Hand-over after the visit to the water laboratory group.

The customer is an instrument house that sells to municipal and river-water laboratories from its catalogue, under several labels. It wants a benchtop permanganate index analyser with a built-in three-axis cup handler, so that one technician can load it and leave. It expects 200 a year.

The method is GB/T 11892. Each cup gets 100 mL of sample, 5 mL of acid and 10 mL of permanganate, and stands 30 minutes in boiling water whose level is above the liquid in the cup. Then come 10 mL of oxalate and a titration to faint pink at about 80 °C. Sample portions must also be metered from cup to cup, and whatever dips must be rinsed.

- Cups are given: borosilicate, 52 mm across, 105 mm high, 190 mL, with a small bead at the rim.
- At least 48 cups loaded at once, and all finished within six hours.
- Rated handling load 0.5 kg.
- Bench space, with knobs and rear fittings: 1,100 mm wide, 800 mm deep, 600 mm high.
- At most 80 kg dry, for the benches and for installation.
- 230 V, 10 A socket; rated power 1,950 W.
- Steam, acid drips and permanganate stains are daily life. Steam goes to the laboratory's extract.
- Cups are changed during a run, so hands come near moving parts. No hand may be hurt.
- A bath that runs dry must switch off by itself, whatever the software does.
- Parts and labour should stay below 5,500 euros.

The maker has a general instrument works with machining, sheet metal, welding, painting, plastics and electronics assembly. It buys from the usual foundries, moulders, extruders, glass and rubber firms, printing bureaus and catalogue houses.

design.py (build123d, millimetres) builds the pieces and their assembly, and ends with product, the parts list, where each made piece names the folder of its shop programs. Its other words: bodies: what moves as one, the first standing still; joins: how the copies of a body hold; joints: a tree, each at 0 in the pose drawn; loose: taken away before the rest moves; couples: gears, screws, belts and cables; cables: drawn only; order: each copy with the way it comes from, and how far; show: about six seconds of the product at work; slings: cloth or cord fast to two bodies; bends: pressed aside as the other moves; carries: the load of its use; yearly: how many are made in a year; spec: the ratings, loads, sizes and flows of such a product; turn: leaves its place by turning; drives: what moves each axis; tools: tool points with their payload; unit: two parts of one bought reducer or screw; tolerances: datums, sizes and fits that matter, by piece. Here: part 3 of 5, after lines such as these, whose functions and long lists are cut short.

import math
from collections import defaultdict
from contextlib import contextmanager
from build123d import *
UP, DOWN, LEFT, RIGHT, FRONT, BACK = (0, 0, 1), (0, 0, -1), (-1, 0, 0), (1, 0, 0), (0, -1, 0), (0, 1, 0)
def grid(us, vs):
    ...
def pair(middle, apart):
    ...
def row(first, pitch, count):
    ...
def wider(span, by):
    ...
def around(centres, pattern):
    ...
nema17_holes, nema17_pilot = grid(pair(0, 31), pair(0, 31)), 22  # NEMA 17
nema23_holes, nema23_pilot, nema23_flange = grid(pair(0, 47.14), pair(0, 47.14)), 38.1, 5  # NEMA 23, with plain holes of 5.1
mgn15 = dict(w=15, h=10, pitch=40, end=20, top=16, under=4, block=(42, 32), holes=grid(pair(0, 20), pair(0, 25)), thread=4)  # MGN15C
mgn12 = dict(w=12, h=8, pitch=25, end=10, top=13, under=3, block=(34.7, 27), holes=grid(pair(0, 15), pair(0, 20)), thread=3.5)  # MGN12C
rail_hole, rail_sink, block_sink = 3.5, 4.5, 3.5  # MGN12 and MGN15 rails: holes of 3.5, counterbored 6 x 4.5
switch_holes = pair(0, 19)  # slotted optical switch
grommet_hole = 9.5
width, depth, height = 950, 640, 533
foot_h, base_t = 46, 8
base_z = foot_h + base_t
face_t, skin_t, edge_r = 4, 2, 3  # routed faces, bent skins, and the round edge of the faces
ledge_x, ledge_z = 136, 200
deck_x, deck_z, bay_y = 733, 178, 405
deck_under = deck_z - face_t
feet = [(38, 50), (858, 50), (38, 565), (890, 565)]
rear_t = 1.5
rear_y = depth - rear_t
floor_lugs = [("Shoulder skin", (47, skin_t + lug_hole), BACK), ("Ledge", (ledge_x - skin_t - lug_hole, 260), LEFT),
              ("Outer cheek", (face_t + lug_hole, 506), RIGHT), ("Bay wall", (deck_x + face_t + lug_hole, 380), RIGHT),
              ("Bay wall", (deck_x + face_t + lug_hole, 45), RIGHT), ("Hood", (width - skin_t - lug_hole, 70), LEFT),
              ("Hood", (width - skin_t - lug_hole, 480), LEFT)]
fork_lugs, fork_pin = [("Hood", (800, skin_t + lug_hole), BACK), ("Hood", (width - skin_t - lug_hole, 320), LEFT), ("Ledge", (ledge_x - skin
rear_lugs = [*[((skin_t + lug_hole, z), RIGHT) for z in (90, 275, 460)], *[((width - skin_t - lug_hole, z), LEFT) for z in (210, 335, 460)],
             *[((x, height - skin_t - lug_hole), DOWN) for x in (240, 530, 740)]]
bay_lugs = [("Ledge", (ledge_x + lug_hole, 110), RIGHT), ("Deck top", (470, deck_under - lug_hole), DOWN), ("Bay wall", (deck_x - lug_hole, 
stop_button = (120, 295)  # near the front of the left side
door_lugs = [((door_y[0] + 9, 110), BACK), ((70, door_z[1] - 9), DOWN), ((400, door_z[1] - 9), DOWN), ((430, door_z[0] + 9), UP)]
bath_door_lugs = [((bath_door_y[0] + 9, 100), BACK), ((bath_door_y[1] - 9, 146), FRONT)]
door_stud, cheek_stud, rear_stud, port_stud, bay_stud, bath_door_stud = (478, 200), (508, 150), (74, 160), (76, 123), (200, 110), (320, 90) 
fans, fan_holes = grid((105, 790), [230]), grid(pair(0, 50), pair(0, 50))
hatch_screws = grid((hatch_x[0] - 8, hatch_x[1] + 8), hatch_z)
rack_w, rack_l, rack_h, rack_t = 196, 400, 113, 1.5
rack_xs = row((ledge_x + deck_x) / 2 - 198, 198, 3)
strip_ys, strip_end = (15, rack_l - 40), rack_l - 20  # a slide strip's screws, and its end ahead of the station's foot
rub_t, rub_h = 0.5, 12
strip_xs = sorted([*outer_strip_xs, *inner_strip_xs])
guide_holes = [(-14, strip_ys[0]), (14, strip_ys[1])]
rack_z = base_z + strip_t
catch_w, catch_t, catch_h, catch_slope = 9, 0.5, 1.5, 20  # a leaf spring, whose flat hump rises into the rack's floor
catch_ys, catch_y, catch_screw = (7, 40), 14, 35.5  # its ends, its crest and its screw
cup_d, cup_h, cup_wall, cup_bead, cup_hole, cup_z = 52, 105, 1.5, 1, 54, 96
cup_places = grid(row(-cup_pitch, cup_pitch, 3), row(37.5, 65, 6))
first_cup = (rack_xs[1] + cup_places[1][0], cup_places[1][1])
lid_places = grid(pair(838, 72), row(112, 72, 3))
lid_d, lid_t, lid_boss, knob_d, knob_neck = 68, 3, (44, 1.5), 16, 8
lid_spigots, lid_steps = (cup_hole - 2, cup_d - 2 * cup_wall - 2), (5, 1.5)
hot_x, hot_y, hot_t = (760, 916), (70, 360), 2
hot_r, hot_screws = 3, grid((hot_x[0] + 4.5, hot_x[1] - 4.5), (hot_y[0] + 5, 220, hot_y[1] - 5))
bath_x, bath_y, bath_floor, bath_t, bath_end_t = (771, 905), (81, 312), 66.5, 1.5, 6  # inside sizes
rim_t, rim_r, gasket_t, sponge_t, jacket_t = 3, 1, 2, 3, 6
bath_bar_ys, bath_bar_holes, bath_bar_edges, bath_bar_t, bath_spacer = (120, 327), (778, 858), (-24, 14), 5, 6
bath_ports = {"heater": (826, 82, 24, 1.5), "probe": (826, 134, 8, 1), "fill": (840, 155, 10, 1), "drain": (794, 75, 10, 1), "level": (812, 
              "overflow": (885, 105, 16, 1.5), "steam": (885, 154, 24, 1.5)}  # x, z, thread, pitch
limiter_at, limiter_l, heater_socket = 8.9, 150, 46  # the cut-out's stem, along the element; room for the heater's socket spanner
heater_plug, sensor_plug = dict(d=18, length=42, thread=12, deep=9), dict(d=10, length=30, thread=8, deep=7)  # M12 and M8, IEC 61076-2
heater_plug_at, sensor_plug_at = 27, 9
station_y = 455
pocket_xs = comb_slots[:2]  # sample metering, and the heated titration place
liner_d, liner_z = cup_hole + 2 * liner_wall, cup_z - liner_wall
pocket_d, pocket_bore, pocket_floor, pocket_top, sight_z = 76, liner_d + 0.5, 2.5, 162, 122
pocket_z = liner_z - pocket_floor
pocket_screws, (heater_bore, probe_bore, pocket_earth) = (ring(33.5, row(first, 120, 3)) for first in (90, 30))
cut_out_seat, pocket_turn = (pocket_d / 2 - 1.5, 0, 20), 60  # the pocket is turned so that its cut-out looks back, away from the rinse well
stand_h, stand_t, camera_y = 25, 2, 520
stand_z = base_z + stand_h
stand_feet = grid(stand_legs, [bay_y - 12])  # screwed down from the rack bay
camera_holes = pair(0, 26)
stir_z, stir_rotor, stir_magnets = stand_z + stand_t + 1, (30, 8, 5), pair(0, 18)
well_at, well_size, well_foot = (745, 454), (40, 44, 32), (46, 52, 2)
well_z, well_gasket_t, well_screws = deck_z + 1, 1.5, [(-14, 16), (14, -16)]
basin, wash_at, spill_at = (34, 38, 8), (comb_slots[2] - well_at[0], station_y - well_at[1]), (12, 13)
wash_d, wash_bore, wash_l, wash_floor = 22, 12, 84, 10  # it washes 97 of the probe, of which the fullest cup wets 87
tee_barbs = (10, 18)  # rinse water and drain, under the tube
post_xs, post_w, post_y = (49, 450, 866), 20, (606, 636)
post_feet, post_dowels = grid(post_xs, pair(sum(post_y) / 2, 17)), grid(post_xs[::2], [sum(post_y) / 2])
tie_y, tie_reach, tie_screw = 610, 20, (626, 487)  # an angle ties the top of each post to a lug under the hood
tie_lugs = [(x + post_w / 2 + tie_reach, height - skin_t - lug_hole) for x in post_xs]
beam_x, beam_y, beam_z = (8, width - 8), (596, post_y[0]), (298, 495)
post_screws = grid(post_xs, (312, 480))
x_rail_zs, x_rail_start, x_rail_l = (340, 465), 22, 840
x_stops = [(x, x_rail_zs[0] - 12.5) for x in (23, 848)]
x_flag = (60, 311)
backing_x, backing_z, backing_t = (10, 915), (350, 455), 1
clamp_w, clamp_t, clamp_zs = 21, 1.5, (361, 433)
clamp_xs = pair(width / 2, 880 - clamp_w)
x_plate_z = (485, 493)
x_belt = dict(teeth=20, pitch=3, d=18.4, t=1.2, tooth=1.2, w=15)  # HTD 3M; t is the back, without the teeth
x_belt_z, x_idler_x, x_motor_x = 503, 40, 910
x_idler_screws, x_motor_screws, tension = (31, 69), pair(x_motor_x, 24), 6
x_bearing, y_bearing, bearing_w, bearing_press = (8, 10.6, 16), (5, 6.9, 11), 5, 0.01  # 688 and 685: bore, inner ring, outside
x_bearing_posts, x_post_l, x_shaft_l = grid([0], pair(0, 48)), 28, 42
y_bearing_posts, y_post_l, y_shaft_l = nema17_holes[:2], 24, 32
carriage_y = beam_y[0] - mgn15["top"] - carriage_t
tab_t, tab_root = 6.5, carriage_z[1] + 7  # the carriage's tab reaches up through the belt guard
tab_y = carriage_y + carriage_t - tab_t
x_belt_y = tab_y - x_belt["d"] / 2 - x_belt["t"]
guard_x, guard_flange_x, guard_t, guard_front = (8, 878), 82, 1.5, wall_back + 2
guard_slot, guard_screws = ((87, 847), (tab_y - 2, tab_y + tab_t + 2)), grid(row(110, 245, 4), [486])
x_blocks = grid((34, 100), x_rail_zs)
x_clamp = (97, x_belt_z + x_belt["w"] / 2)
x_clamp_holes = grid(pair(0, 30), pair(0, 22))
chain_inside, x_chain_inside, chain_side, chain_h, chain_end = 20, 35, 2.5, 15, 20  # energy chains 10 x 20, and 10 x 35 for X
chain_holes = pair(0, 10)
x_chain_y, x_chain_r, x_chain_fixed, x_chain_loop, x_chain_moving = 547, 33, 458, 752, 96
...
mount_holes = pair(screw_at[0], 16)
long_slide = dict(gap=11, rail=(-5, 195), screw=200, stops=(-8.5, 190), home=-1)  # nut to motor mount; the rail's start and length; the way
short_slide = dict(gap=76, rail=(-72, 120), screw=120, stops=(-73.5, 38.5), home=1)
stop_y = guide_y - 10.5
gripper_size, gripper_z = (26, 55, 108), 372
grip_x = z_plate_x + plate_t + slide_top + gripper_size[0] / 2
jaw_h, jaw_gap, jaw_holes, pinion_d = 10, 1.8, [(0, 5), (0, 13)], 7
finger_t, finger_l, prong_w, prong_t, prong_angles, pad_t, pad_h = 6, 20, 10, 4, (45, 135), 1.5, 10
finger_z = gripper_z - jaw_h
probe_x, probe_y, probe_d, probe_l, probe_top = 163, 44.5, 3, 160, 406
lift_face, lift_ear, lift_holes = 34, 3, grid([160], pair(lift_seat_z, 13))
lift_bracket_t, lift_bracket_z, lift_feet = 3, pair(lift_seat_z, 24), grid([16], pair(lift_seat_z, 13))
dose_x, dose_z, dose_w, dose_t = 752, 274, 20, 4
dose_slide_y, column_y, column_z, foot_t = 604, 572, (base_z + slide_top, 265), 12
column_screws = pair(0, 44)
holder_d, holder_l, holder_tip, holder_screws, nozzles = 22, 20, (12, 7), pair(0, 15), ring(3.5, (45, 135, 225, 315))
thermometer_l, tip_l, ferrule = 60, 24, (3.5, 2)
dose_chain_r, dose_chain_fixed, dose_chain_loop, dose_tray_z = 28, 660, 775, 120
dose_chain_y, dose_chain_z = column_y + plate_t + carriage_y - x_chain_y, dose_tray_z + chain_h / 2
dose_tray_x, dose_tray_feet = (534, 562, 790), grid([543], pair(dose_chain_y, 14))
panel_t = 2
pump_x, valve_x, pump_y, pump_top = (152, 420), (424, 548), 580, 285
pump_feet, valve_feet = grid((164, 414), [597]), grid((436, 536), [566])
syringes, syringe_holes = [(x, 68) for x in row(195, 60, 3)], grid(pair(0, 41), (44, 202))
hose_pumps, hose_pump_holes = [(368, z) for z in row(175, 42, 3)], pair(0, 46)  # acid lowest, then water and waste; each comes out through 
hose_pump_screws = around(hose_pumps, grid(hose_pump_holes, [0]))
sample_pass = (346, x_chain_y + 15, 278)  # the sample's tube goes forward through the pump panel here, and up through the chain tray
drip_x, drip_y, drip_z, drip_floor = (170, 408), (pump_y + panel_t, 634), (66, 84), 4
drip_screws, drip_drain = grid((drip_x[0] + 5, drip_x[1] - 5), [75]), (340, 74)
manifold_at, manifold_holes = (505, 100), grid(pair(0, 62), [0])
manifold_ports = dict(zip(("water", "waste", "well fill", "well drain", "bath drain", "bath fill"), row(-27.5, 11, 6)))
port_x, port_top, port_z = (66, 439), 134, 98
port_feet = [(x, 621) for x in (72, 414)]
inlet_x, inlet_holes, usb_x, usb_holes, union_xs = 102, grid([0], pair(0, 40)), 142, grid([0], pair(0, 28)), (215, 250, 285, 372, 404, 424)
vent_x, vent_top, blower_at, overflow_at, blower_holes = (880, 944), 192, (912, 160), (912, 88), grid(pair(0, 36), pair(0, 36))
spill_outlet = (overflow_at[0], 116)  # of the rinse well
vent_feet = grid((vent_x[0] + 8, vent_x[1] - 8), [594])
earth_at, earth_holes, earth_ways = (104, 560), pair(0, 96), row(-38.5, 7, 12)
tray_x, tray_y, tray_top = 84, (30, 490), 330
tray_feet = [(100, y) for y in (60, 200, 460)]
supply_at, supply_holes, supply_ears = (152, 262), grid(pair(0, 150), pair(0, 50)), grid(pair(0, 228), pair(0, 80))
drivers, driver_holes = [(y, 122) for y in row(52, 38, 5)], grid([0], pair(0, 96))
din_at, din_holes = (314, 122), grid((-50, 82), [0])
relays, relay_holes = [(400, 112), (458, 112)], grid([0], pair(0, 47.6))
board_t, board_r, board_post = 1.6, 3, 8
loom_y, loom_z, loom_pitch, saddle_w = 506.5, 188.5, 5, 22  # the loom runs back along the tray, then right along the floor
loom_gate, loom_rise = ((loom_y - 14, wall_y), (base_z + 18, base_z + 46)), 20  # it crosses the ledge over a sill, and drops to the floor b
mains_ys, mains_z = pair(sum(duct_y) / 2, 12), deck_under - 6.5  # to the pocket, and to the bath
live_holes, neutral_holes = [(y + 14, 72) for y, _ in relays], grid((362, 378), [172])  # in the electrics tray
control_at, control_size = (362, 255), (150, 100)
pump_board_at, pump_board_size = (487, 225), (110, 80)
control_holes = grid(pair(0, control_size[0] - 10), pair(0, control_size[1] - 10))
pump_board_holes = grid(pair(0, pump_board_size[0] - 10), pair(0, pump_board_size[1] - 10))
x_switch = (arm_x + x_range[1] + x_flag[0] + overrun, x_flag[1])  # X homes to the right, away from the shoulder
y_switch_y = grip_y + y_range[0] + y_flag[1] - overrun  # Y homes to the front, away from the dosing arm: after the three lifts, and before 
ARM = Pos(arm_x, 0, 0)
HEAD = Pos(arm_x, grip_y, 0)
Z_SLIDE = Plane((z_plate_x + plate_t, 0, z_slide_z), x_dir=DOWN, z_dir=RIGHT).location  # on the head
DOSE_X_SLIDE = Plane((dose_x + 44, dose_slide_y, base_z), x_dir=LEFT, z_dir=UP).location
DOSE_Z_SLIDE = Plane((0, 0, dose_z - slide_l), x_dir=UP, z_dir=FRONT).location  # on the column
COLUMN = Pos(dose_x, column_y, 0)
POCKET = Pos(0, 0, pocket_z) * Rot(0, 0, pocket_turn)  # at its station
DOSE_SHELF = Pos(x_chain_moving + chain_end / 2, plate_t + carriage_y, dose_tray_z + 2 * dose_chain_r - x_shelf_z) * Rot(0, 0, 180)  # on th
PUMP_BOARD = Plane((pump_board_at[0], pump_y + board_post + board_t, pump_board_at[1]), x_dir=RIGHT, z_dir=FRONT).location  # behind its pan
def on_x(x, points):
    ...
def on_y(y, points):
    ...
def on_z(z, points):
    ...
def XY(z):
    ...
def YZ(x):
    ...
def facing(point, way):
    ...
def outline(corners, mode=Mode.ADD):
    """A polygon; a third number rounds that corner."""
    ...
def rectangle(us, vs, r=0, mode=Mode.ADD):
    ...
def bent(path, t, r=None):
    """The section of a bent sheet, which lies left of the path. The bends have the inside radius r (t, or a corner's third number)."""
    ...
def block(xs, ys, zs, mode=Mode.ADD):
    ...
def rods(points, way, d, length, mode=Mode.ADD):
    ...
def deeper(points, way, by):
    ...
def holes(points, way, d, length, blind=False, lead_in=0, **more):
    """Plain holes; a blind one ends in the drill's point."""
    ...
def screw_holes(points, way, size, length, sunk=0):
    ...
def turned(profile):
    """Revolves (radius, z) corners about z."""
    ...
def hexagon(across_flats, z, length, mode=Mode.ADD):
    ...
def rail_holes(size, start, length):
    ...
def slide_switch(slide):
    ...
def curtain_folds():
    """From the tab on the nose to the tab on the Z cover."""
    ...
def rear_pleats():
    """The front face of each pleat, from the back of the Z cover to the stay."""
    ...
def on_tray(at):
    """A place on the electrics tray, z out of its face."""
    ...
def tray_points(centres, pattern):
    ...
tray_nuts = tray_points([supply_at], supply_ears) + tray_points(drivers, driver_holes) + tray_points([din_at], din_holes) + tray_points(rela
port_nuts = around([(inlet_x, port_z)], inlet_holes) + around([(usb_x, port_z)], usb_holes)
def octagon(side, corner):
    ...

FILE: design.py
def make_gripper_pinion():
    with BuildPart() as p:
        turned([(0, 7), (pinion_d / 2, 7), (pinion_d / 2, 11.05), (2, 11.05), (2, 16.9), (0, 16.9)])
    return p.part


def make_syringe_drive():
    """Motor, spindle housing and three-way valve; y = 0 lies on the panel."""
    with BuildPart() as p:
        block(pair(0, 50), (-48, 0), (36, 210))
        with BuildSketch():
            with Locations((0, -25)):
                octagon(42, 5)
        extrude(amount=36)
        block(pair(0, 28), (0, 34), (178, 206))
        rods([(-14, 20, 192)], RIGHT, 7, 28)
        rods(on_z(206, grid(pair(0, 14), [20])), UP, 7, 1.5)
        block(pair(0, 12.1), (-14, 0), (39.9, 110.1), Mode.SUBTRACT)
        block(pair(0, 24.1), (-14, -7.9), (39.9, 110.1), Mode.SUBTRACT)
        holes(on_y(0, syringe_holes), FRONT, 3, 7)
    return p.part


def make_syringe():
    with BuildPart() as p:
        turned([(7.3, 0), (9, 0), (9, 66), (0, 66), (0, 63), (7.3, 63)])
    return p.part


def make_plunger():
    with BuildPart() as p:
        block(pair(0, 12), (-13.95, 27), (70, 80))
        block(pair(0, 24), (-13.95, -7.95), (70, 80))
        rods([(0, 20, 80)], UP, 6, 62)
        rods([(0, 20, 142.5)], UP, 14.54, 2)
        rods([(0, 20, 141)], UP, 10, 2)
    return p.part


def make_hose_pump(port_d):
    with BuildPart() as p:
        with BuildSketch():
            SlotOverall(55, 14, rotation=90)
            Circle(17)
        extrude(amount=2)
        turned([(0, -42), (13.8, -42), (13.8, 0), (16, 0), (16, 22, 3), (0, 22)])
        rods([(x, 8, 12) for x in pair(0, 18)], BACK, port_d, 14)
        screw_holes(on_z(0, grid([0], hose_pump_holes)), UP, 3, 2)
    return p.part


def make_manifold():
    with BuildPart() as p:
        block(pair(0, 72), pair(0, 24), (0, 16))
        rods(on_y(12, grid(manifold_ports.values(), [8])), BACK, 4, 8)
        screw_holes(on_z(0, manifold_holes), UP, 3, 16)
    return p.part


def make_solenoid():
    with BuildPart() as p:
        block(pair(0, 16), pair(0, 20), (0, 20))
        rods([(0, 0, 20)], UP, 8, 3)
    return p.part


def make_fitting(thread, flats, tail, stem=None, bore=0, inside=6):
    """A hexagon on z = 0 with its thread below and its tail (across, long) above."""
    with BuildPart() as p:
        hexagon(flats, 0, 6)
        rods([(0, 0, 0)], DOWN, thread, inside)
        rods([(0, 0, 6)], UP, *tail)
        if stem:
            rods([(0, 0, 0)], DOWN, *stem)
        if bore:
            holes([(0, 0, -40)], UP, bore, 80)
    return p.part


def make_well_tee():
    """Two barbs one above the other, toward +x, on one thread."""
    with BuildPart() as p:
        add(make_fitting(6, 10, (9, 16), inside=8))
        rods(on_x(0, grid([0], tee_barbs)), RIGHT, 4, 16)
        holes(on_x(0, grid([0], tee_barbs)), RIGHT, 2.5, 16)
        holes([(0, 0, -8)], UP, 3, 28)
    return p.part

def heater_collar(mode=Mode.ADD):
    """The bead on the boss that holds the heater's head."""
    rods([(0, 0, 6)], UP, 21.6, 2, mode)
    rods([(0, 0, 8)], UP, 23.4, 2, mode)


def make_bath_heater():
    """A pocket for the cut-out's stem is brazed along the element's sheath."""
    with BuildPart() as p:
        hexagon(30, 0, 6)
        rods([(0, 0, 0)], DOWN, bath_ports["heater"][2], 8)
        rods([(0, 0, 0)], DOWN, 14, 180)
        rods([(0, limiter_at, 0)], DOWN, 4.4, limiter_l + 2)
        heater_collar()
        holes([(0, limiter_at, 10)], DOWN, 3.05, limiter_l + 11)
    return p.part


def make_bath_cut_out():
    """The heater's head: stem, switch, reset button and socket. A dry element trips it within 20 s, and it stays off."""
    with BuildPart() as p:
        rods([(0, 0, 6)], UP, 25, heater_plug_at - 7)
        heater_collar(Mode.SUBTRACT)
        rods([(0, limiter_at, 10)], DOWN, 3, limiter_l + 10)
        rods([(0, 0, 18)], RIGHT, 6, 14.5)
        rods([(0, 0, heater_plug_at - 1)], UP, heater_plug["thread"], heater_plug["deep"] + 1)
    return p.part


def make_plug(d, length, thread, deep):
    """A coupling nut, and the grip moulded on its cable."""
    with BuildPart() as p:
        turned([(thread / 2, 0), (d / 2, 0), (d / 2, deep + 2), (0.42 * d, deep + 2), (0.42 * d, 0.75 * length), (0.26 * d, length), (0, length), (0, deep + 0.5), (thread / 2, deep + 0.5)])
    return p.part


def make_blower():
    """Its flange lies on z = 0, with the outlet above and the inlet below."""
    with BuildPart() as p:
        with BuildSketch():
            RectangleRounded(44, 44, 4)
        extrude(amount=-6)
        turned([(0, -52), (9.5, -52), (9.5, -30), (21, -30, 3), (21, 0), (9.5, 0), (9.5, 20), (0, 20)])
        holes([(0, 0, 20)], DOWN, 16, 72)
        holes(on_z(0, blower_holes), DOWN, 3, 6)
    return p.part


def make_camera():
    with BuildPart() as p:
        block(pair(0, 32), pair(0, 32), (0, 10))
        turned([(0, 10), (8, 10), (8, 16), (7, 16), (7, 24), (5, 24), (5, 23), (0, 23)])
        holes(on_z(0, grid(camera_holes, [0])), UP, 3, 6)
    return p.part


def make_lamp():
    with BuildPart() as p:
        turned([(0, -3), (2.9, -3), (2.9, 0), (2.5, 0), (2.5, 7.6, 2.4), (0, 7.6)])
    return p.part


def make_rod(d, length):
    with BuildPart() as p:
        rods([(0, 0, 0)], UP, d, length)
    return p.part


def make_supply():
    with BuildPart() as p:
        block((-92.5, 107.5), pair(0, 115), (0, 30))
        block((-107.5, -92.5), pair(0, 115), (0, 8))
        block((-106, -94), pair(0, 88), (8, 20))
        rods(on_z(20, grid([-100], row(-38, 9.5, 9))), UP, 6, 2)
        for r in (12, 19, 26):
            with BuildSketch(XY(29)):
                with Locations((55, 10)):
                    Circle(r + 2)
                    Circle(r - 2, mode=Mode.SUBTRACT)
            extrude(amount=1, mode=Mode.SUBTRACT)
        holes(on_z(0, supply_holes), UP, 4, 6)
    return p.part


def make_driver():
    with BuildPart() as p:
        block(pair(0, 25), pair(0, 106), (0, 2))
        block(pair(0, 25), pair(0, 86), (0, 58))
        block((-12.5, -4.5), pair(0, 100), (12, 54))
        for z in row(8, 8, 6):
            block((9.5, 12.5), pair(0, 86), (z, z + 4), Mode.SUBTRACT)
        screw_holes(on_z(0, driver_holes), UP, 4, 2)
    return p.part


def make_din_rail():  # EN 60715, 35 x 7.5
    with BuildPart() as p:
        with BuildSketch(YZ(-58)):
            bent([(-17.5, 6.5), (-13.5, 6.5), (-13.5, 0), (13.5, 0), (13.5, 6.5), (17.5, 6.5)], 1, 0.5)
        extrude(amount=148)
        screw_holes(on_z(0, din_holes), UP, 4, 1)
    return p.part


def make_din_unit(lever):
    with BuildPart() as p:
        block(pair(0, 35.6), pair(0, 82), (4, 50))
        block(pair(0, 35.6), pair(0, 45), (50, 68))
        block(pair(0, 36), pair(0, 35), (6.5, 7.5), Mode.SUBTRACT)
        block(pair(0, 36), pair(0, 32), (4, 7), Mode.SUBTRACT)
        holes(on_z(50, grid(pair(0, 18), pair(0, 64))), DOWN, 7, 6)
        if lever:
            block(pair(0, 30), (2, 8), (68, 75))
    return p.part


def make_relay():
    with BuildPart() as p:
        block(pair(0, 45), pair(0, 58), (0, 23))
        for side in (-1, 1):
            block(pair(0, 11), pair(side * 24.5, 12), (2, 23), Mode.SUBTRACT)
        rods(on_z(23, grid(pair(0, 28), pair(0, 44))), UP, 8, 3)
        screw_holes(on_z(0, relay_holes), UP, 4, 2)
    return p.part


def make_fan():
    with BuildPart() as p:
        with BuildSketch():
            RectangleRounded(60, 60, 4)
            Circle(28.5, mode=Mode.SUBTRACT)
            Circle(13)
        extrude(amount=15)
        block(pair(0, 58), pair(0, 3), (0, 2))
        with BuildSketch(XY(3)):
            with PolarLocations(0, 7):
                outline([(11, -2), (25, 7), (24.5, 9), (11, 1)])
        extrude(amount=11)
        screw_holes(on_z(0, fan_holes), UP, 4, 15)
    return p.part


def make_mains_inlet():
    with BuildPart() as p:
        with BuildSketch():
            RectangleRounded(56, 48, 4)
        extrude(amount=2)
        block(pair(0, 47), pair(0, 28), (-40, 0))
        block((-21, 3), pair(0, 20), (-14, 2), Mode.SUBTRACT)
        for x, y in ((-16, -2), (-9, 2), (-2, -2)):
            block(pair(x, 2), pair(y, 4), (-14, -1))
        block((8, 20), pair(0, 19), (2, 5))
        screw_holes(on_z(0, inlet_holes), UP, 3, 2)
    return p.part


def make_inlet_boot():
    with BuildPart() as p:
        block(pair(0, 50), pair(0, 31), (-48, -20))
        block(pair(0, 45.5), pair(0, 26.5), (-46.5, -20), Mode.SUBTRACT)  # stretched over the inlet
        holes(on_z(-48, grid(row(-7, 7, 3), [0])), UP, 4.6, 1.5)
    return p.part


def make_usb_socket():
    with BuildPart() as p:
        with BuildSketch():
            RectangleRounded(21, 37, 4)
        extrude(amount=2)
        block(pair(0, 16), pair(0, 18), (-22, 0))
        block(pair(0, 8.5), pair(0, 7.8), (-7, 2), Mode.SUBTRACT)
        screw_holes(on_z(0, usb_holes), UP, 3, 2)
    return p.part


def make_earth_bar():
    with BuildPart() as p:
        block(wider(earth_holes, 5), pair(0, 10), (0, 8))
        screw_holes(on_z(0, grid(earth_holes, [0])), UP, 4, 8)
        rods(on_z(8, grid(earth_ways, [0])), UP, 5, 3)
    return p.part


def make_grommet():
    with BuildPart() as p:
        turned([(3.6, -1), (5.7, -1), (5.7, 0), (grommet_hole / 2, 0), (grommet_hole / 2, stand_t), (5.7, stand_t), (5.7, stand_t + 1), (3.6, stand_t + 1)])
    return p.part


def make_edge_guard():
    """A channel strip round three sides of the loom's gate."""
    (front, back), zs = loom_gate
    with BuildPart() as p:
        block(wider((ledge_x - skin_t, ledge_x), 1), (front - 4, back), wider(zs, 4))
        block((ledge_x - skin_t, ledge_x), (front - 4, back), wider(zs, 4), Mode.SUBTRACT)
        block((ledge_x - skin_t, ledge_x), *loom_gate)
        block(wider((ledge_x - skin_t, ledge_x), 1), (front + 1, back), wider(zs, -1), Mode.SUBTRACT)
    return p.part


def make_saddle(height):
    with BuildPart() as p:
        with BuildSketch(YZ(-3)):
            rectangle(pair(0, saddle_w + 3), (0, height + 2.5), 1.5)
            rectangle(pair(0, saddle_w), (1, height + 1), 1, Mode.SUBTRACT)
            rectangle(pair(0, 1), (height, height + 3), mode=Mode.SUBTRACT)
        extrude(amount=6)
        block(pair(0, 18), pair(0, saddle_w + 3), (0, 1))
    return p.part


def make_stop_button():
    with BuildPart() as p:
        turned([(0, -40), (10.5, -40), (10.5, -16), (11, -16), (11, 0), (14.5, 0), (14.5, 5), (9, 5), (9, 12), (16, 12), (16, 21, 6), (0, 21)])
    return p.part


def make_stop_nut():
    with BuildPart() as p:
        hexagon(27, 0, 5)
        holes([(0, 0, 0)], UP, 22, 5)
    return p.part


# ======== Assembly: where each copy goes, in the order of work

places, bodies, joins, order = defaultdict(list), defaultdict(list, frame=[]), [], []
bench = {"body": "frame", "datum": Location(), "steps": order}


@contextmanager
def working(**state):
    before = dict(bench)
    bench.update(state)
    yield
    bench.update(before)


def turned_way(way):
    return [round(v, 6) for v in Plane(bench["datum"] * facing((0, 0, 0), way)).z_dir]


def copy(piece, at=Location(), body=None):
    places[piece].append(bench["datum"] * at)
    name = f"{piece}-{len(places[piece])}"
    bodies[body or bench["body"]].append(name)
    return name


def step(names, way=UP, travel=60, **words):
    bench["steps"].append({"put": names, **words} if words else {"put": names, "from": turned_way(way), "travel": travel, **words})
    return names


def put(piece, *ats, way=UP, travel=60, body=None, **words):
    return step([copy(piece, at, body) for at in ats or [Location()]], way, travel, **words)


@contextmanager
def aside(name, way=UP, travel=100, **words):
    """What is put together on the bench, and then goes in as one."""
    steps = []
    with working(steps=steps):
        yield
    bench["steps"].append({"group": name, "steps": steps})
    step(["@" + name], way, travel, **words)


def screw(piece, seats, way, body=None):
    """Screws with their heads on the seats and their shanks along way. Set screws, idler bolts, knob screws and all screws of the moving links get threadlocker."""
    back = tuple(-v for v in way)
    return put(piece, *[facing(p, back) for p in seats], way=back, travel=int(piece.split("x")[-1]) + 6, body=body)


def join(kind, first, others):
    joins.extend([first, other, kind] for other in others)


def seat(point, x, z):
    return Plane(point, x_dir=x, z_dir=z).location


def nuts(piece, seats, way):
    return put(piece, *[facing(p, way) for p in seats], way=way, travel=12)


def fit_earth_stud(sheet, at, t):
    """A flush stud, pressed in from outside along the seat's z, with its terminal and nut on a bare spot inside."""
    with working(datum=bench["datum"] * at):
        join("press", sheet, put("Earth stud", way=DOWN, travel=15))
        put("Ring terminal", Pos(0, 0, t), travel=12)
        put("Nut M4", Pos(0, 0, t + 0.8), travel=12)


def fit_motor(name, at, way, rotor_body, extra=None, length=0):
    parts = [copy(name + " stator", at), copy(name + " rotor", at, rotor_body)]
    return step(parts + ([copy(extra, at * Pos(0, 0, -length))] if extra else []), way, 220)


def fit_pulley(name, at, set_screw, flat, body):
    with working(datum=bench["datum"] * at, body=body):
        put(name)
        length = int(set_screw.split("x")[-1])
        screw(set_screw, [(0, flat + length, 3.5)], FRONT)


def fit_shaft_bearing(axis, at, way):
    with aside(axis.lower() + " bearing", way):
        plate, = put(axis + " bearing plate", at)
        outer, inner = step([copy(axis + " bearing", at), copy(axis + " bearing ring", at, axis.lower() + " rotor")])
        join("press", plate, [outer])
    # The inner ring slips onto the journal, so no force goes through the motor's bearings, and is bonded with anaerobic retaining compound of medium strength
    join("glue", axis + " motor rotor-1", [inner])


def fit_idler(name, at, body):
    step([copy(name + " race", at), copy(name, at, body)])


def fit_switch(at):
    with working(datum=bench["datum"] * at):
        put("Home switch", travel=20)
        screw("Screw M3x8", on_z(2.5, grid([0], switch_holes)), DOWN)


def fit_screw_slide(name, frame, slide, moving, motor, brake=None):
    start, length = slide["rail"]
    with working(datum=bench["datum"] * frame):
        put(f"Rail 12x{length}", Pos(start, guide_y))
        screw("Screw M3x8", on_z(mgn12["h"] - rail_sink, grid(rail_holes(mgn12, start, length), [guide_y])), DOWN)
        put(f"Block 12x{length}", Pos(block_at, guide_y), way=RIGHT, travel=length + 30, body=moving)
        put("Stop pin", *[Pos(x, stop_y) for x in slide["stops"]])
        fit_switch(Pos(*slide_switch(slide)))
        with working(body=moving):
            with aside(name + " slide"):
                slide_copy, = put("Nut slide")
                join("press", slide_copy, put("Pin 4x12", Pos(*slide_flag, 6), way=DOWN, travel=20))
                if slide is long_slide:
                    join("press", slide_copy, put("Pin 3x12", *[Pos(*at, slide_top - 6) for at in tool_dowels], travel=20))
                put(motor + " nut", seat((0, *screw_at), BACK, LEFT), way=LEFT)
                screw("Screw M3x10", on_x(-3.5, nut_holes), RIGHT)
            screw("Screw M3x12", on_z(mgn12["top"] + 9, around([(block_at, guide_y)], mgn12["holes"])), DOWN)
        face = -slide["gap"] - mount_t
        with aside(name + " motor", LEFT, slide["screw"] + 20):
            put("Motor mount", Pos(-slide["gap"], 0))
            fit_motor(motor, seat((face, *screw_at), FRONT, RIGHT), LEFT, name + " rotor", brake, 40)
            screw("Screw M3x8", on_x(face + 4, around([screw_at], nema17_holes)), LEFT)
        screw("Screw M4x10", on_z(4.5 - plate_t, grid([face + mount_t / 2], mount_holes)), UP)


def fit_chain_shelf(name, screws):
    ends = around([(x_chain_moving + chain_end / 2, x_chain_y)], grid([0], chain_holes))
    with aside(name, FRONT):
        join("press", *put("X chain shelf"), nuts("Clinch nut M3", on_z(x_shelf_z - x_shelf_t, ends), DOWN))
    screw(screws, on_y(carriage_y - x_shelf_t, x_shelf_screws), BACK)


def fit_base():
    """The plate lies on an open assembly stand, with its underside free, until the feet go on."""
    base, = put("Base plate")
    join("press", base, put("Pin 4x16", *[Pos(*at, foot_h) for at in post_dowels]) + put("Pin 6x16", *[Pos(*at, foot_h) for _, at, _ in fork_lugs]))
    for x in rack_xs:
        put("Rack guide", Pos(x, 0, base_z))
        put("Rack catch", Pos(x, 0, base_z))
    screw("Button screw M3x8", on_z(base_z + catch_t, grid(rack_xs, [catch_screw])), DOWN)
    for x in strip_xs:
        put("Slide strip", Pos(x, 0, base_z))
    screw("Countersunk M3x10", on_z(rack_z, grid(strip_xs, strip_ys) + around(grid(rack_xs, [0]), guide_holes)), DOWN)
    join("glue", "Base plate-1", put("Wire saddle", *[Pos(x, loom_y, base_z) for x in (205, 305, 405, 505, 770)]))
    put("Earth bar", Pos(*earth_at, base_z))
    screw("Screw M4x16", on_z(base_z + 8, around([earth_at], grid(earth_holes, [0]))), DOWN)


def fit_dosing_slides():
    fit_screw_slide("dosing x", DOSE_X_SLIDE, long_slide, "dosing carriage", "Dosing X motor")
    with working(body="dosing carriage"):
        with working(datum=COLUMN):
            with aside("column"):
                put("Column foot")
                put("Dosing column", way=FRONT)
                screw("Screw M4x12", on_y(4.5, grid(column_screws, [column_z[0] + foot_t / 2])), BACK)
                fit_screw_slide("dosing z", DOSE_Z_SLIDE, short_slide, "dosing arm", "Dosing Z motor")
        screw("Screw M3x20", [(DOSE_X_SLIDE * Pos(x, y, slide_top + foot_t)).position for x, y in tool_holes], DOWN)
        with working(datum=COLUMN * DOSE_SHELF):
            fit_chain_shelf("dosing shelf", "Screw M4x8")
    with working(datum=COLUMN * DOSE_Z_SLIDE, body="dosing arm"):
        put("Tube clamp", way=BACK)
        screw("Screw M3x10", on_y(slide_y[1] + 4, side_holes), FRONT)
    fixed_end, moving_end = (around([(x, dose_chain_y)], grid([0], chain_holes)) for x in (dose_chain_fixed + chain_end / 2, dose_x))
    with aside("dosing chain", BACK):
        put("Dosing chain tray")
        put("Dosing chain", Pos(0, dose_chain_y, dose_chain_z))
        put("Nut M3", *[Pos(*at, dose_tray_z + 2) for at in fixed_end], travel=20)
        screw("Button screw M3x8", on_z(dose_tray_z - panel_t, fixed_end), UP)
    screw("Screw M4x10", on_z(base_z + panel_t, dose_tray_feet), DOWN)
    screw("Button screw M3x6", on_z(dose_tray_z + 2 * dose_chain_r + 2, moving_end), DOWN, "dosing carriage")


def fit_bath():
    back = bath_y[1] + bath_end_t
    port = lambda name: seat((bath_ports[name][0], back, bath_ports[name][1]), LEFT, BACK)
    bar_z = base_z + bath_spacer
    front_feet, rear_feet = (grid(bath_bar_holes, [y]) for y in bath_bar_ys)
    put("Bath spacer", *[Pos(*at, base_z) for at in front_feet + rear_feet], travel=150)
    screw("Screw M4x12", on_z(bar_z, front_feet), DOWN)
    with aside("bath", travel=150):
        tub, = put("Bath tub")
        # TIG seams, leak-tested
        weir, = put("Bath weir", way=BACK)
        ends = put("Bath back", Pos(0, bath_y[1]), way=BACK) + put("Bath front", Pos(0, bath_y[0] - bath_t), way=FRONT)
        bars = put("Bath bar", *[Pos(0, y, bar_z) for y in bath_bar_ys], way=DOWN)
        join("weld", tub, [weir, *ends, bars[0]])
        join("weld", ends[0], [weir, bars[1]])
        rim, = put("Bath rim")
        join("weld", rim, [tub, *ends])
        step([copy("Bath heater", port("heater")), copy("Bath cut-out", port("heater"))], BACK, 260)
        put("Bath probe", port("probe"), way=BACK)
        put("Hose barb", port("fill"), port("drain"), way=BACK)
        put("Level sensor", port("level"), way=BACK)
        put("Overflow barb", port("overflow"), way=BACK)
        put("Steam barb", port("steam"), way=BACK)
        join("glue", tub, put("Bath jacket", Pos(bath_x[0] - bath_t - jacket_t, 0), way=LEFT) + put("Bath jacket", Pos(bath_x[1] + bath_t, 0), way=RIGHT))
        join("glue", rim, put("Bath collar") + put("Bath gasket"))
    screw("Washer screw M4x20", on_z(bar_z + bath_bar_t, rear_feet), DOWN)
    join("rests", *put("Bath grid", travel=130), [tub])
    # Hoses and plugs go on through the bath door, the farthest first, and come off there before the bath is lifted out
    put("Heater plug", port("heater") * Pos(0, 0, heater_plug_at), path=[[0, 12, 0], [-66, 0, 25], [0, -20, 0], [-120, 0, 0]])
    put("Sensor plug", *[port(name) * Pos(0, 0, sensor_plug_at) for name in ("probe", "level")], path=[[0, 12, 0], [-150, 0, -15]])
    with aside("bath door", LEFT):
        fit_earth_stud(*put("Bath door"), seat((deck_x, *bath_door_stud), BACK, RIGHT), face_t)
    screw("Countersunk M4x10", on_x(deck_x, [at for at, _ in bath_door_lugs]), RIGHT)


def fit_station():
    top = stand_z + stand_t
    with aside("station", path=[[0, 0, 9], [-20, 0, 0], [0, -160, 0], [0, 0, 150]]):
        put("Station plate")
        put("Grommet", *[Pos(*at, stand_z) for at in around([(pocket_xs[1], station_y)], [probe_bore])], travel=10)
        put("Camera", seat((pocket_xs[1], camera_y, sight_z), RIGHT, FRONT))
        screw("Screw M3x6", on_y(camera_y + stand_t, around([(pocket_xs[1], sight_z)], grid(camera_holes, [0]))), FRONT)
        for k, x in enumerate(pocket_xs, 1):
            with working(datum=seat((x, station_y, 0), FRONT, UP)):
                fit_motor("Stirrer motor", Pos(0, 0, stand_z), DOWN, f"stirrer {k}")
                screw("Screw M3x6", on_z(top, nema17_holes), DOWN)
                with working(body=f"stirrer {k}"):
                    rotor, = put("Stirrer rotor", Pos(0, 0, stir_z))
                    screw("Set screw M3x10", [(0, 12, stir_z + 4)], FRONT)
                    join("glue", rotor, put("Magnet", *[Pos(u, 0, stir_z + 4) for u in stir_magnets]))
            with working(datum=Pos(x, station_y)):
                put("Pocket spacer", *[Pos(*at, top) for at in pocket_screws])
                with aside(f"pocket {k}"):
                    pocket, = put("Cup pocket", POCKET)
                    if x == pocket_xs[1]:  # set in heat-conducting cement
                        join("glue", pocket, put("Pocket heater", Pos(*heater_bore, pocket_z - 8), way=DOWN) + put("Pocket probe", Pos(*probe_bore, pocket_z), way=DOWN))
                        join("glue", pocket, put("Lamp", facing((0, -pocket_d / 2, sight_z), BACK), way=FRONT))
                        put("Pocket cut-out", POCKET * seat(cut_out_seat, UP, RIGHT), way=Plane(POCKET).x_dir)
                        put("Ring terminal", seat((*pocket_earth, pocket_z), RIGHT, DOWN), way=DOWN)
                        screw("Screw M4x8", [(*pocket_earth, pocket_z - 0.8)], UP)
                screw("Screw M3x20", on_z(stand_z, pocket_screws), UP)
    screw("Button screw M4x8", on_z(base_z + stand_t, stand_feet), DOWN)
    with aside("bay panel", path=[[0, -3, 0], [0, 0, 30], [0, -12, 0], [0, 0, 120]]):
        fit_earth_stud(*put("Bay panel"), seat(*on_y(bay_y, [bay_stud]), RIGHT, BACK), skin_t)
    screw("Washer screw M4x8", on_y(bay_y, [at for _, at, _ in bay_lugs]), BACK)
    for k, x in enumerate(pocket_xs, 1):
        put("Liner seal", Pos(x, station_y, deck_z), travel=10)
        join("rests", *put("Pocket liner", Pos(x, station_y, liner_z), travel=100), [f"Cup pocket-{k}"])


def fit_pumps():
    face = pump_y + panel_t
    with aside("pumps", travel=250):
        join("press", *put("Pump panel"), nuts("Clinch nut M3", on_y(pump_y, hose_pump_screws), FRONT))
        put("Grommet", facing(*on_y(pump_y, [sample_pass[::2]]), BACK), way=BACK, travel=10)
        put("Drip tray", way=BACK)
        screw("Button screw M3x8", on_y(pump_y, drip_screws), BACK)
        for k, (x, z) in enumerate(syringes, 1):
            at = Pos(x, pump_y, z)
            step([copy("Syringe drive", at), copy("Syringe", at * Pos(0, 20, 112)), copy("Plunger", at, f"plunger {k}")], FRONT)
        screw("Screw M3x8", on_y(face, around(syringes, syringe_holes)), FRONT)
        acid, *others = [seat((x, face, z), UP, BACK) for x, z in hose_pumps]
        put("Acid pump", acid, way=BACK)
        put("Hose pump", *others, way=BACK)
        screw("Screw M3x6", on_y(face + 2, hose_pump_screws), FRONT)
    screw("Screw M4x10", on_z(base_z + panel_t, pump_feet), DOWN)
    with aside("valves", travel=250):
        panel, = put("Valve panel")
        join("press", panel, nuts("Clinch nut M3", on_y(pump_y, around([manifold_at], manifold_holes)), FRONT))
        mounting = around([pump_board_at], pump_board_holes)
        join("press", panel, put("Board standoff", *[facing(p, BACK) for p in on_y(pump_y, mounting)], way=FRONT, travel=12))
        put("Pump board", PUMP_BOARD, way=BACK)
        screw("Screw M3x6", on_y(pump_y + board_post + board_t, mounting), FRONT)
        at = seat((manifold_at[0], face, manifold_at[1]), LEFT, BACK)
        step([copy("Manifold", at), *[copy("Solenoid", at * Pos(x, 0, 16)) for x in pair(0, 36)]], BACK)
        screw("Screw M3x20", on_y(face + 16, around([manifold_at], manifold_holes)), FRONT)
    screw("Screw M4x10", on_z(base_z + panel_t, valve_feet), DOWN)
    with aside("ports", BACK):
        panel, = put("Port panel")
        join("press", panel, nuts("Clinch nut M3", on_y(rear_y - panel_t, port_nuts), FRONT))
        fit_earth_stud(panel, seat(*on_y(rear_y, [port_stud]), RIGHT, FRONT), panel_t)
        at = seat((inlet_x, rear_y, port_z), LEFT, BACK)
        join("press", *put("Mains inlet", at, way=BACK), put("Inlet boot", at, way=FRONT))
        put("USB socket", seat((usb_x, rear_y, port_z), LEFT, BACK), way=BACK)
        screw("Screw M3x6", on_y(rear_y + 2, port_nuts), FRONT)
        seats = [seat((x, rear_y, port_z), LEFT, BACK) for x in union_xs]
        put("Bulkhead union", *seats[:4], way=BACK)
        put("Bulkhead barb", *seats[4:], way=BACK)
        put("Bulkhead nut", *[at * Pos(0, 0, -panel_t - 5) for at in seats], way=FRONT, travel=25)
    screw("Screw M4x10", on_z(base_z + panel_t, port_feet), DOWN)
    put("Well drain", facing(*on_y(drip_y[1], [drip_drain]), BACK), way=BACK)
    with aside("vent"):
        put("Vent panel")
        at = seat(*on_y(rear_y, [overflow_at]), LEFT, BACK)
        put("Overflow outlet", at, way=BACK)
        put("Overflow nut", at * Pos(0, 0, -panel_t - 8), way=FRONT)
        at = seat(*on_y(rear_y, [spill_outlet]), LEFT, BACK)
        put("Spill outlet", at, way=BACK)
        put("Bulkhead nut", at * Pos(0, 0, -panel_t - 5), way=FRONT)
        put("Steam blower", seat(*on_y(rear_y - panel_t, [blower_at]), LEFT, BACK), way=FRONT)
        screw("Button screw M3x8", on_y(rear_y, around([blower_at], blower_holes)), FRONT)
    screw("Screw M4x10", on_z(base_z + panel_t, vent_feet), DOWN)


def fit_electrics():
    with aside("electrics", travel=300):
        tray, = put("Electrics tray")
        join("press", tray, nuts("Clinch nut M4", deeper(tray_nuts, RIGHT, panel_t), RIGHT))
        put("Grommet", *[facing(p, RIGHT) for p in on_x(tray_x, live_holes + neutral_holes)], way=LEFT, travel=10)
        with working(datum=on_tray(control_at)):
            join("press", tray, put("Board standoff", *[Pos(*at, -panel_t) for at in control_holes], way=DOWN))
            put("Control board", Pos(0, 0, board_post - panel_t))
            screw("Screw M3x6", on_z(board_post - panel_t + board_t, control_holes), DOWN)
        join("glue", tray, put("Wide saddle", *[on_tray((y, loom_z)) for y in (228, 455)], way=LEFT))
        with working(datum=on_tray(supply_at)):
            with aside("supply"):
                put("Supply plate")
                put("Power supply", Pos(0, 0, panel_t))
                screw("Button screw M4x6", on_z(0, supply_holes), UP)
            screw("Button screw M4x6", on_z(panel_t, supply_ears), DOWN)
        put("Stepper driver", *map(on_tray, drivers), way=LEFT)
        put("Heater relay", *map(on_tray, relays), way=LEFT)
        screw("Button screw M4x6", deeper(tray_points(drivers, driver_holes) + tray_points(relays, relay_holes), LEFT, 2), RIGHT)
        with working(datum=on_tray(din_at)):
            with aside("DIN rail"):
                rail, = put("DIN rail")
                join("clamp", rail, put("Contactor", Pos(19, 0), way=RIGHT, travel=100) + put("Fuse block", Pos(57, 0), way=RIGHT) + put("Breaker", Pos(-19, 0), way=LEFT))
            screw("Button screw M4x6", on_z(1, din_holes), DOWN)
    screw("Screw M4x10", on_z(base_z + panel_t, tray_feet), DOWN)


def fit_x_axis():
    front, middle = beam_y[0], sum(x_plate_z) / 2
    fixed_end, moving_end = (around([(x + chain_end / 2, x_chain_y)], grid([0], chain_holes)) for x in (x_chain_fixed, x_chain_moving))
    on_beam = lambda x, z: seat((x, front, z), RIGHT, FRONT)
    with aside("x axis", travel=500):
        put("Beam plate")
        put("Rail 15x840", *[on_beam(x_rail_start, z) for z in x_rail_zs], way=FRONT)
        screw("Screw M3x10", on_y(front - mgn15["h"] + rail_sink, grid(rail_holes(mgn15, x_rail_start, x_rail_l), x_rail_zs)), BACK)
        put("Slot backing", way=FRONT)
        put("Backing clamp", *[Pos(x, front - backing_t) for x in clamp_xs], way=FRONT)
        screw("Button screw M3x8", on_y(front - backing_t - clamp_t, grid(clamp_xs, clamp_zs)), BACK)
        for x, z in x_blocks:
            put("Block 15x840", on_beam(arm_x + x, z), way=RIGHT, travel=400, body="arm")
        put("Stop pin", *[on_beam(*at) for at in x_stops], way=FRONT)
        fit_switch(on_beam(*x_switch))
        with working(datum=ARM, body="arm"):
            with aside("x carriage", FRONT):
                carriage, = put("X carriage")
                join("press", carriage, put("Pin 4x16", *[facing(p, FRONT) for p in on_y(carriage_y + 8, root_dowels)], way=FRONT))
                join("press", carriage, put("Pin 4x20", facing(*on_y(carriage_y, [x_flag]), BACK), way=BACK))
            screw("Screw M3x10", on_y(carriage_y + block_sink, around(x_blocks, mgn15["holes"])), BACK)
            fit_chain_shelf("shelf", "Screw M4x10")
        with aside("x motor", FRONT):
            put("X motor plate")
            at = Pos(x_motor_x, x_belt_y, x_plate_z[0])
            fit_motor("X motor", at, DOWN, "x rotor", "X encoder", 56)
            screw("Screw M5x12", on_z(x_plate_z[0] - nema23_flange, around([(x_motor_x, x_belt_y)], nema23_holes)), UP)
            fit_pulley("X pulley", Pos(x_motor_x, x_belt_y, x_belt_z - 8.5), "Set screw M4x6", 3.5, "x rotor")
            posts, top = around([(x_motor_x, x_belt_y)], x_bearing_posts), x_plate_z[1] + x_post_l
            put("X bearing post", *[Pos(p) for p in on_z(x_plate_z[1], posts)])
            fit_shaft_bearing("X", Pos(x_motor_x, x_belt_y, top), UP)
            screw("Button screw M4x40", on_z(top + bearing_w, posts), DOWN)
        with aside("x idler", FRONT):
            put("X idler plate")
            fit_idler("X idler", Pos(x_idler_x, x_belt_y, x_belt_z - 1.5), "x idler")
            screw("Screw M5x35", [(x_idler_x, x_belt_y, x_belt_z + x_belt["w"] + 3.5)], DOWN)
        screw("Screw M4x20", on_y(beam_y[1], grid(x_motor_screws + x_idler_screws, [middle])), FRONT)
        put("Post", *[Pos(x, 0) for x in post_xs], way=BACK)
        screw("Screw M5x16", on_y(front + 5.5, post_screws), BACK)
        put("X belt guard")
        screw("Button screw M3x6", on_y(front - guard_t, guard_screws), BACK)
        put("X belt", Pos(x_idler_x, x_belt_y, x_belt_z), in_place="threaded")
        with working(datum=ARM, body="arm"):
            put("X belt clamp", seat((x_clamp[0], tab_y - x_belt["t"], x_clamp[1]), RIGHT, FRONT), path=[[0, -3, 0], [0, 0, 40]])
            screw("Screw M3x12", on_y(tab_y + tab_t, around([x_clamp], x_clamp_holes)), FRONT)
        put("X chain tray", way=DOWN)
        put("Grommet", *[Pos(x, x_belt_y, beam_z[0] - x_tray_t) for x in x_motor_leads], travel=10)
        screw("Screw M4x10", on_z(beam_z[0] - x_tray_t, grid(x_tray_screws, [sum(beam_y) / 2])), UP)
        put("X chain", Pos(0, x_chain_y, x_chain_z), way=FRONT)
        screw("Button screw M3x8", on_z(beam_z[0] + 2, fixed_end), DOWN)
        nuts("Nut M3", on_z(beam_z[0] - x_tray_t, fixed_end), DOWN)
        screw("Button screw M3x6", deeper(on_z(x_shelf_z + 2, moving_end), RIGHT, arm_x), DOWN, "arm")
    screw("Screw M6x25", on_z(foot_h, post_feet), UP)

def fit_housing():
    with aside("housing", travel=500):
        # TIG seams, stitched from inside; the housing is powder-coated as one
        hood, = put("Hood")
        wall, = put("Wall panel", way=UP, travel=400)
        deck, = put("Deck top", way=FRONT, travel=550)
        bay, = put("Bay wall", way=DOWN, travel=150)
        outer, = put("Outer cheek", way=LEFT)
        skin, = put("Shoulder skin", way=FRONT, travel=550)
        ledge, = put("Ledge", way=DOWN, travel=200)
        inner, = put("Inner cheek", way=FRONT, travel=550)
        join("weld", hood, [wall, deck, bay, outer])
        join("weld", deck, [wall, bay])
        join("weld", skin, [outer, ledge, inner, wall])
        join("weld", ledge, [inner, deck])
        join("weld", deck, put("Mains duct", way=DOWN, travel=150))
        for piece, at, way in floor_lugs:
            join("weld", piece + "-1", put("Lug", seat((*at, base_z), way, UP), way=DOWN))
        for piece, at, way in fork_lugs:
            join("weld", piece + "-1", put("Fork lug", seat((*at, base_z), way, UP), way=DOWN))
        for piece, (x, z), way in bay_lugs:
            join("weld", piece + "-1", put("Lug", seat((x, bay_y + skin_t, z), way, BACK), way=DOWN, travel=130))
        join("weld", hood, put("Lug", *[seat(p, DOWN, FRONT) for p in on_y(tie_y, tie_lugs)], way=BACK))
        join("weld", hood, put("Lug", *[seat((x, rear_y, z), way, FRONT) for (x, z), way in rear_lugs], way=BACK))
        join("weld", outer, put("Lug", *[seat((face_t, *at), way, RIGHT) for at, way in door_lugs], way=RIGHT, travel=30))
        join("weld", bay, put("Lug", *[seat((deck_x + face_t, *at), way, RIGHT) for at, way in bath_door_lugs], way=RIGHT, travel=30))
        fit_earth_stud(outer, seat((0, *cheek_stud), DOWN, RIGHT), face_t)
        put("Grommet", *[facing(p, LEFT) for p in on_x(ledge_x, grid(mains_ys, [mains_z]))], way=LEFT, travel=10)
        join("glue", ledge, put("Edge guard", way=BACK))
        join("glue", ledge, put("Rub strip", Pos(ledge_x, 0, base_z), way=RIGHT))  # transfer tape
        join("glue", bay, put("Rub strip", Pos(deck_x - rub_t, 0, base_z), way=LEFT))
        put("Well gasket", Pos(*well_at, deck_z))
        with working(datum=Pos(*well_at, well_z)):
            with aside("well", travel=120):
                put("Rinse well")
                put("Spill barb", facing((*spill_at, 0), DOWN), way=DOWN)
                put("Wash tube", Pos(*wash_at), way=DOWN)
            screw("Screw M3x12", on_z(deck_under - well_z, well_screws), UP)
            put("Well tee", seat((*wash_at, -wash_l), BACK, DOWN), way=DOWN)
    screw("Washer screw M4x16", on_z(foot_h, [at for _, at, _ in floor_lugs]), UP)
    put("Post tie", *[Pos(x + post_w / 2, 0) for x in post_xs], way=BACK)
    screw("Washer screw M4x8", on_y(tie_y + panel_t, tie_lugs), FRONT)
    screw("Washer screw M4x8", [(x + post_w / 2 + panel_t, *tie_screw) for x in post_xs], LEFT)
    put("Foot", *[Pos(*at, foot_h) for at in feet], way=DOWN)


def fit_arm():
    on_boom = lambda y, z: seat((boom_right, y, z), BACK, RIGHT)
    with working(datum=ARM, body="arm"):
        with aside("beam", FRONT, 620):
            put("Y beam")
            with aside("flange", BACK):
                # The round pin places the beam; the diamond pin, free along the line between the two, only clocks it
                first, second = map(Vector, on_y(root_y + 6, boom_dowels))
                join("press", *put("Root flange"), put("Pin 3x12", facing(first, FRONT), way=FRONT) + put("Diamond pin", seat(second, second - first, FRONT), way=FRONT))
            screw("Screw M6x20", on_y(carriage_y - 6.5, boom_ports), FRONT)
            put("Stop pin", on_boom(*y_stops[1]), way=RIGHT)
            put("Curtain stay", way=RIGHT)
            screw("Button screw M3x8", on_x(boom_right + skin_t, stay_screws), LEFT)
        screw("Screw M5x20", on_y(root_y, root_screws), BACK)
        put("Rail 15x520", on_boom(y_rail_start, boom_z), way=RIGHT)
        screw("Screw M3x10", on_x(boom_right + mgn15["h"] - rail_sink, grid(rail_holes(mgn15, y_rail_start, y_rail_l), [boom_z])), LEFT)
        for y, z in y_blocks[::-1]:
            put("Block 15x520", on_boom(grip_y + y, z), way=FRONT, travel=520, body="head")
        put("Stop pin", on_boom(*y_stops[0]), way=RIGHT)
        fit_switch(seat((boom_x, y_switch_y, boom_top), BACK, UP))
        with aside("y motor", UP, 120):
            at = seat((y_belt_x, y_motor_y, y_motor_z), LEFT, DOWN)
            fit_motor("Y motor", at, UP, "y rotor", "Y encoder", 40)
            fit_pulley("Y pulley", at * Pos(0, 0, y_motor_z - y_belt_z - y_belt["w"] - 8.5), "Set screw M3x5", 2, "y rotor")
            put("Y motor bracket", way=DOWN)
            screw("Screw M3x6", on_z(y_motor_z - panel_t, around([(y_belt_x, y_motor_y)], nema17_holes[2:])), UP)
            posts, under = around([(y_belt_x, y_motor_y)], y_bearing_posts), y_motor_z - panel_t - y_post_l
            put("Y bearing post", *[Pos(p) for p in on_z(under, posts)], way=DOWN)
            fit_shaft_bearing("Y", Pos(y_belt_x, y_motor_y, under - bearing_w), DOWN)
            screw("Screw M3x35", on_z(under - bearing_w, posts), UP)
        screw("Screw M4x8", on_x(boom_left - panel_t, y_bracket_screws), RIGHT)
        put("Y idler plate")
        screw("Screw M3x10", on_z(boom_top + y_idler_t, y_idler_screws), DOWN)
        fit_idler("Y idler", Pos(y_belt_x, y_idler_y, y_belt_z - 1.5), "y idler")
        screw("Button screw M4x25", [(y_belt_x, y_idler_y, y_belt_z + y_belt["w"] + 3.5)], DOWN)
        put("Y belt", seat((y_belt_x, y_idler_y, y_belt_z), BACK, UP), in_place="threaded")
        put("Y chain tray", way=LEFT)
        screw("Screw M4x8", on_x(boom_left - y_tray_t, y_tray_screws), RIGHT)
        put("Cover post", *[facing(p, DOWN) for p in on_z(boom_under, cover_posts)], way=DOWN, travel=20)


def fit_head():
    face = head_x + plate_t
    with working(datum=HEAD, body="head"):
        put("Y belt clamp", seat((y_belt_x + y_belt["d"] / 2, 0, y_clamp_z), FRONT, LEFT), path=[[-2.5, 0, 0], [0, 0, 30]])
        put("Y belt block", way=RIGHT)
        screw("Button screw M3x8", on_x(y_block_x + y_block_t, around([(0, y_clamp_z)], y_clamp_holes)), LEFT)
        with aside("y carriage", RIGHT):
            join("press", *put("Y carriage"), put("Pin 4x12", *[facing(p, RIGHT) for p in on_x(face - 7, z_plate_dowels)], way=RIGHT))
        screw("Screw M3x8", on_x(face - block_sink, around(y_blocks, mgn15["holes"]) + y_foot_screws), LEFT)
        with working(datum=ARM, body="arm"):
            put("Y belt guard", path=[[0, -50, 0], [0, 0, 60]])
            screw("Button screw M3x6", on_x(boom_left - guard_t, y_guard_screws), RIGHT)
        top = y_carriage_z[1] + bridge_t
        with aside("bridge"):
            join("press", *put("Y chain bridge"), put("Pin 4x30", facing((*y_flag, top), DOWN), way=DOWN))
        screw("Screw M3x10", on_z(top, bridge_screws), DOWN)
        put("Y chain", seat((y_chain_x, -grip_y, y_chain_z), FRONT, UP), way=LEFT, body="arm")
        fixed_end = around([(y_chain_x, y_chain_fixed - chain_end / 2 - grip_y)], grid(chain_holes, [0]))
        put("Nut M3", *[seat(p, FRONT, UP) for p in on_z(y_chain_z - chain_h / 2 + 2, fixed_end)], body="arm", path=[[0, 0, 16], [-50, 0, 0]])
        screw("Button screw M3x6", on_z(y_chain_z - chain_h / 2 - y_tray_t, fixed_end), UP, "arm")
        screw("Button screw M3x5", on_z(top + 2, grid([y_chain_x + x for x in chain_holes], [y_chain_moving - chain_end / 2])), DOWN)
        with aside("z axis", RIGHT):
            put("Z plate")
            with aside("probe bracket", RIGHT):
                join("press", *put("Probe bracket"), nuts("Clinch nut M3", on_y(lift_face - lift_bracket_t, lift_holes), FRONT))
            screw("Screw M3x10", on_x(z_plate_x + plate_t + lift_bracket_t, lift_feet), LEFT)
            fit_screw_slide("z", Z_SLIDE, long_slide, "slide", "Z motor", "Z brake")
        screw("Screw M4x10", on_x(z_plate_x + plate_t - 4.5, z_plate_screws), LEFT)
        with working(body="slide"):
            with aside("gripper", RIGHT):
                sides = {"rear jaw": Pos(grip_x, 0), "front jaw": Pos(grip_x, 0) * Rot(0, 0, 180)}
                case = Pos(grip_x, 0, gripper_z)
                step([copy("Gripper", case), copy("Gripper pinion", case, "grip rotor"), *[copy("Jaw", at * Pos(0, 0, gripper_z), body) for body, at in sides.items()]])
                for body, at in sides.items():
                    with working(datum=HEAD * at, body=body):
                        with aside(body, DOWN):
                            finger, = put("Finger", Pos(0, 0, finger_z))
                            join("glue", finger, put("Finger pad", *[Rot(0, 0, a) * Pos(0, 0, finger_z - finger_t - finger_l + 1) for a in prong_angles], way=DOWN))
                        screw("Screw M3x10", on_z(finger_z - finger_t, jaw_holes), UP)
            screw("Screw M3x25", [(grip_x + gripper_size[0] / 2 - 8, y, z_slide_z - x) for x, y in tool_holes], LEFT)
        with aside("probe lift", RIGHT):
            step([copy("Probe lift"), copy("Probe carriage", body="probe")])
            put("Sample probe", Pos(probe_x, probe_y, probe_top), travel=probe_l + 80, body="probe")
        screw("Screw M3x8", on_y(lift_face + lift_ear, lift_holes), FRONT)
        with aside("z cover", UP, 300):
            join("weld", *put("Z cover"), put("Z cover lid"))
        for side, way in ((-1, BACK), (1, FRONT)):
            screw("Button screw M3x6", on_y(side * (z_plate_w / 2 + z_cover_t), z_cover_screws), way)


def fit_arm_cover():
    folds = [Vector(*p) for p in curtain_folds()[1:-2]]
    with working(datum=ARM, body="arm"):
        with aside("arm cover", FRONT, 580):
            cover, = put("Arm cover")
            nose, = put("Nose", way=FRONT)
            join("weld", cover, [nose])
            join("glue", cover, put("Curtain track", way=RIGHT))  # acrylic foam tape
            gliders = []
            for a, b in (folds[k:k + 2] for k in glider_legs):
                along = (b - a).normalized()
                middle = (a + b) / 2 + Vector(0, (curtain_t + glider_t / 2) / along.X)
                gliders += put("Glider", seat((middle.X, middle.Y, arm_z[1] - skin_t - track_h + track_wall), along, UP), way=BACK, travel=580)
            rear_gliders = []
            for y in rear_pleats()[7:16:8]:
                rear_gliders += put("Glider", Pos(curtain_x, y + curtain_t + glider_t / 2, arm_z[1] - skin_t - track_h + track_wall), way=BACK, travel=80)
        screw("Button screw M3x8", on_z(arm_z[0], cover_posts), UP)
        curtain, = put("Curtain", way=DOWN, travel=10, body="head")
        join("glue", curtain, [nose, "Z cover-1", *gliders])  # hook-and-loop tape at both ends and on the gliders
        join("glue", *put("Rear curtain", way=DOWN, travel=10, body="head"), ["Curtain stay-1", "Z cover-1", *rear_gliders])
        for glider in gliders + rear_gliders:
            join("rests", glider, ["Curtain track-1"])


def fit_deck():
    with working(datum=Pos(dose_x, station_y, dose_z), body="dosing arm"):
        put("Dosing arm", way=RIGHT, travel=4)
        screw("Screw M3x12", [(y, column_y - slide_top - station_y - 6, x - slide_l) for x, y in dose_holes], BACK)
        with aside("nozzles", RIGHT):
            put("Nozzle holder")
            put("Sample thermometer", Pos(*nozzles[0]), travel=thermometer_l + 5)
            put("Dosing tip", *[Pos(*at) for at in nozzles[1:]])
        screw("Screw M3x10", on_z(dose_t, grid([0], holder_screws)), DOWN)
    put("Heating plate")
    screw("Button screw M3x8", on_z(deck_z + hot_t, hot_screws), DOWN)
    for k, at in enumerate(lid_places, 1):
        with working(datum=Pos(*at, deck_z + hot_t)):
            with aside(f"lid {k}", travel=20):
                join("rests", *put("Lid"), ["Heating plate-1"])
                put("Knob", Pos(0, 0, lid_t + lid_boss[1]))
                screw("Countersunk M4x16", [(0, 0, -lid_steps[0])], UP)
    with aside("rear panel", BACK):
        fit_earth_stud(*put("Rear panel"), seat(*on_y(depth, [rear_stud]), RIGHT, FRONT), rear_t)
        join("press", "Rear panel-1", nuts("Clinch nut M3", on_y(rear_y, hatch_screws), FRONT))
        put("Pump window", way=BACK)
        screw("Button screw M3x6", on_y(depth + panel_t, hatch_screws), FRONT)
        put("Fan", *[seat((x, rear_y, z), RIGHT, FRONT) for x, z in fans], way=FRONT)
        screw("Button screw M4x20", on_y(depth, around(fans, fan_holes)), FRONT)
        nuts("Nut M4", on_y(rear_y - 15, around(fans, fan_holes)), FRONT)
    screw("Washer screw M4x8", on_y(depth, [at for at, _ in rear_lugs]), FRONT)
    with aside("door", LEFT):
        fit_earth_stud(*put("Service door"), seat((0, *door_stud), DOWN, RIGHT), face_t)
        at = facing((0, *stop_button), LEFT)
        put("Stop button", at, way=LEFT)
        put("Stop nut", at * Pos(0, 0, -face_t - 5), way=RIGHT, travel=40)
    screw("Countersunk M4x10", on_x(0, [at for at, _ in door_lugs]), RIGHT)


def fit_racks():
    for k, x in enumerate(rack_xs, 1):
        with working(datum=Pos(x, 0, rack_z), body=f"rack {k}"):
            with aside(f"rack {k}", FRONT, rack_l + 20):
                tray, = put("Rack tray")
                shelf, = put("Rack shelf", travel=100)
                join("weld", tray, [shelf, *put("Rack shell", travel=130)])
                owners = ["cup" if (x + u, v) == first_cup else None for u, v in cup_places]
                cups = step([copy("Cup", Pos(*at, cup_z - rack_z), body) for at, body in zip(cup_places, owners)], travel=100)
                bars = step([copy("Stir bar", Pos(*at, cup_z - rack_z + 2), body) for at, body in zip(cup_places, owners)], travel=120)
                for cup, bar, carried in zip(cups, bars, owners):
                    join("rests", cup, [] if carried else [shelf])
                    join("rests", bar, [cup])


for stage in (fit_base, fit_dosing_slides, fit_pumps, fit_electrics, fit_x_axis, fit_housing, fit_bath, fit_station, fit_arm, fit_head, fit_arm_cover, fit_deck, fit_racks):
    stage()



LIVE, NEUTRAL, EARTH = (4.5, "brown plastic"), (4.5, "blue plastic"), (3, "#8db83a plastic")  # 1.5 mm2; live and neutral are double-insulated
SHEATHED = (7, "#a8452c rubber")  # silicone cable 3 x 1 mm2, 300/500 V, 180 C; in the electrics bay its cores run on in sleeves
PLUS, MINUS, POWER = (3.6, "red plastic"), (3.6, "black plastic"), (5, "red plastic")  # single cores of 2.5 mm2; 2 x 0.75 mm2
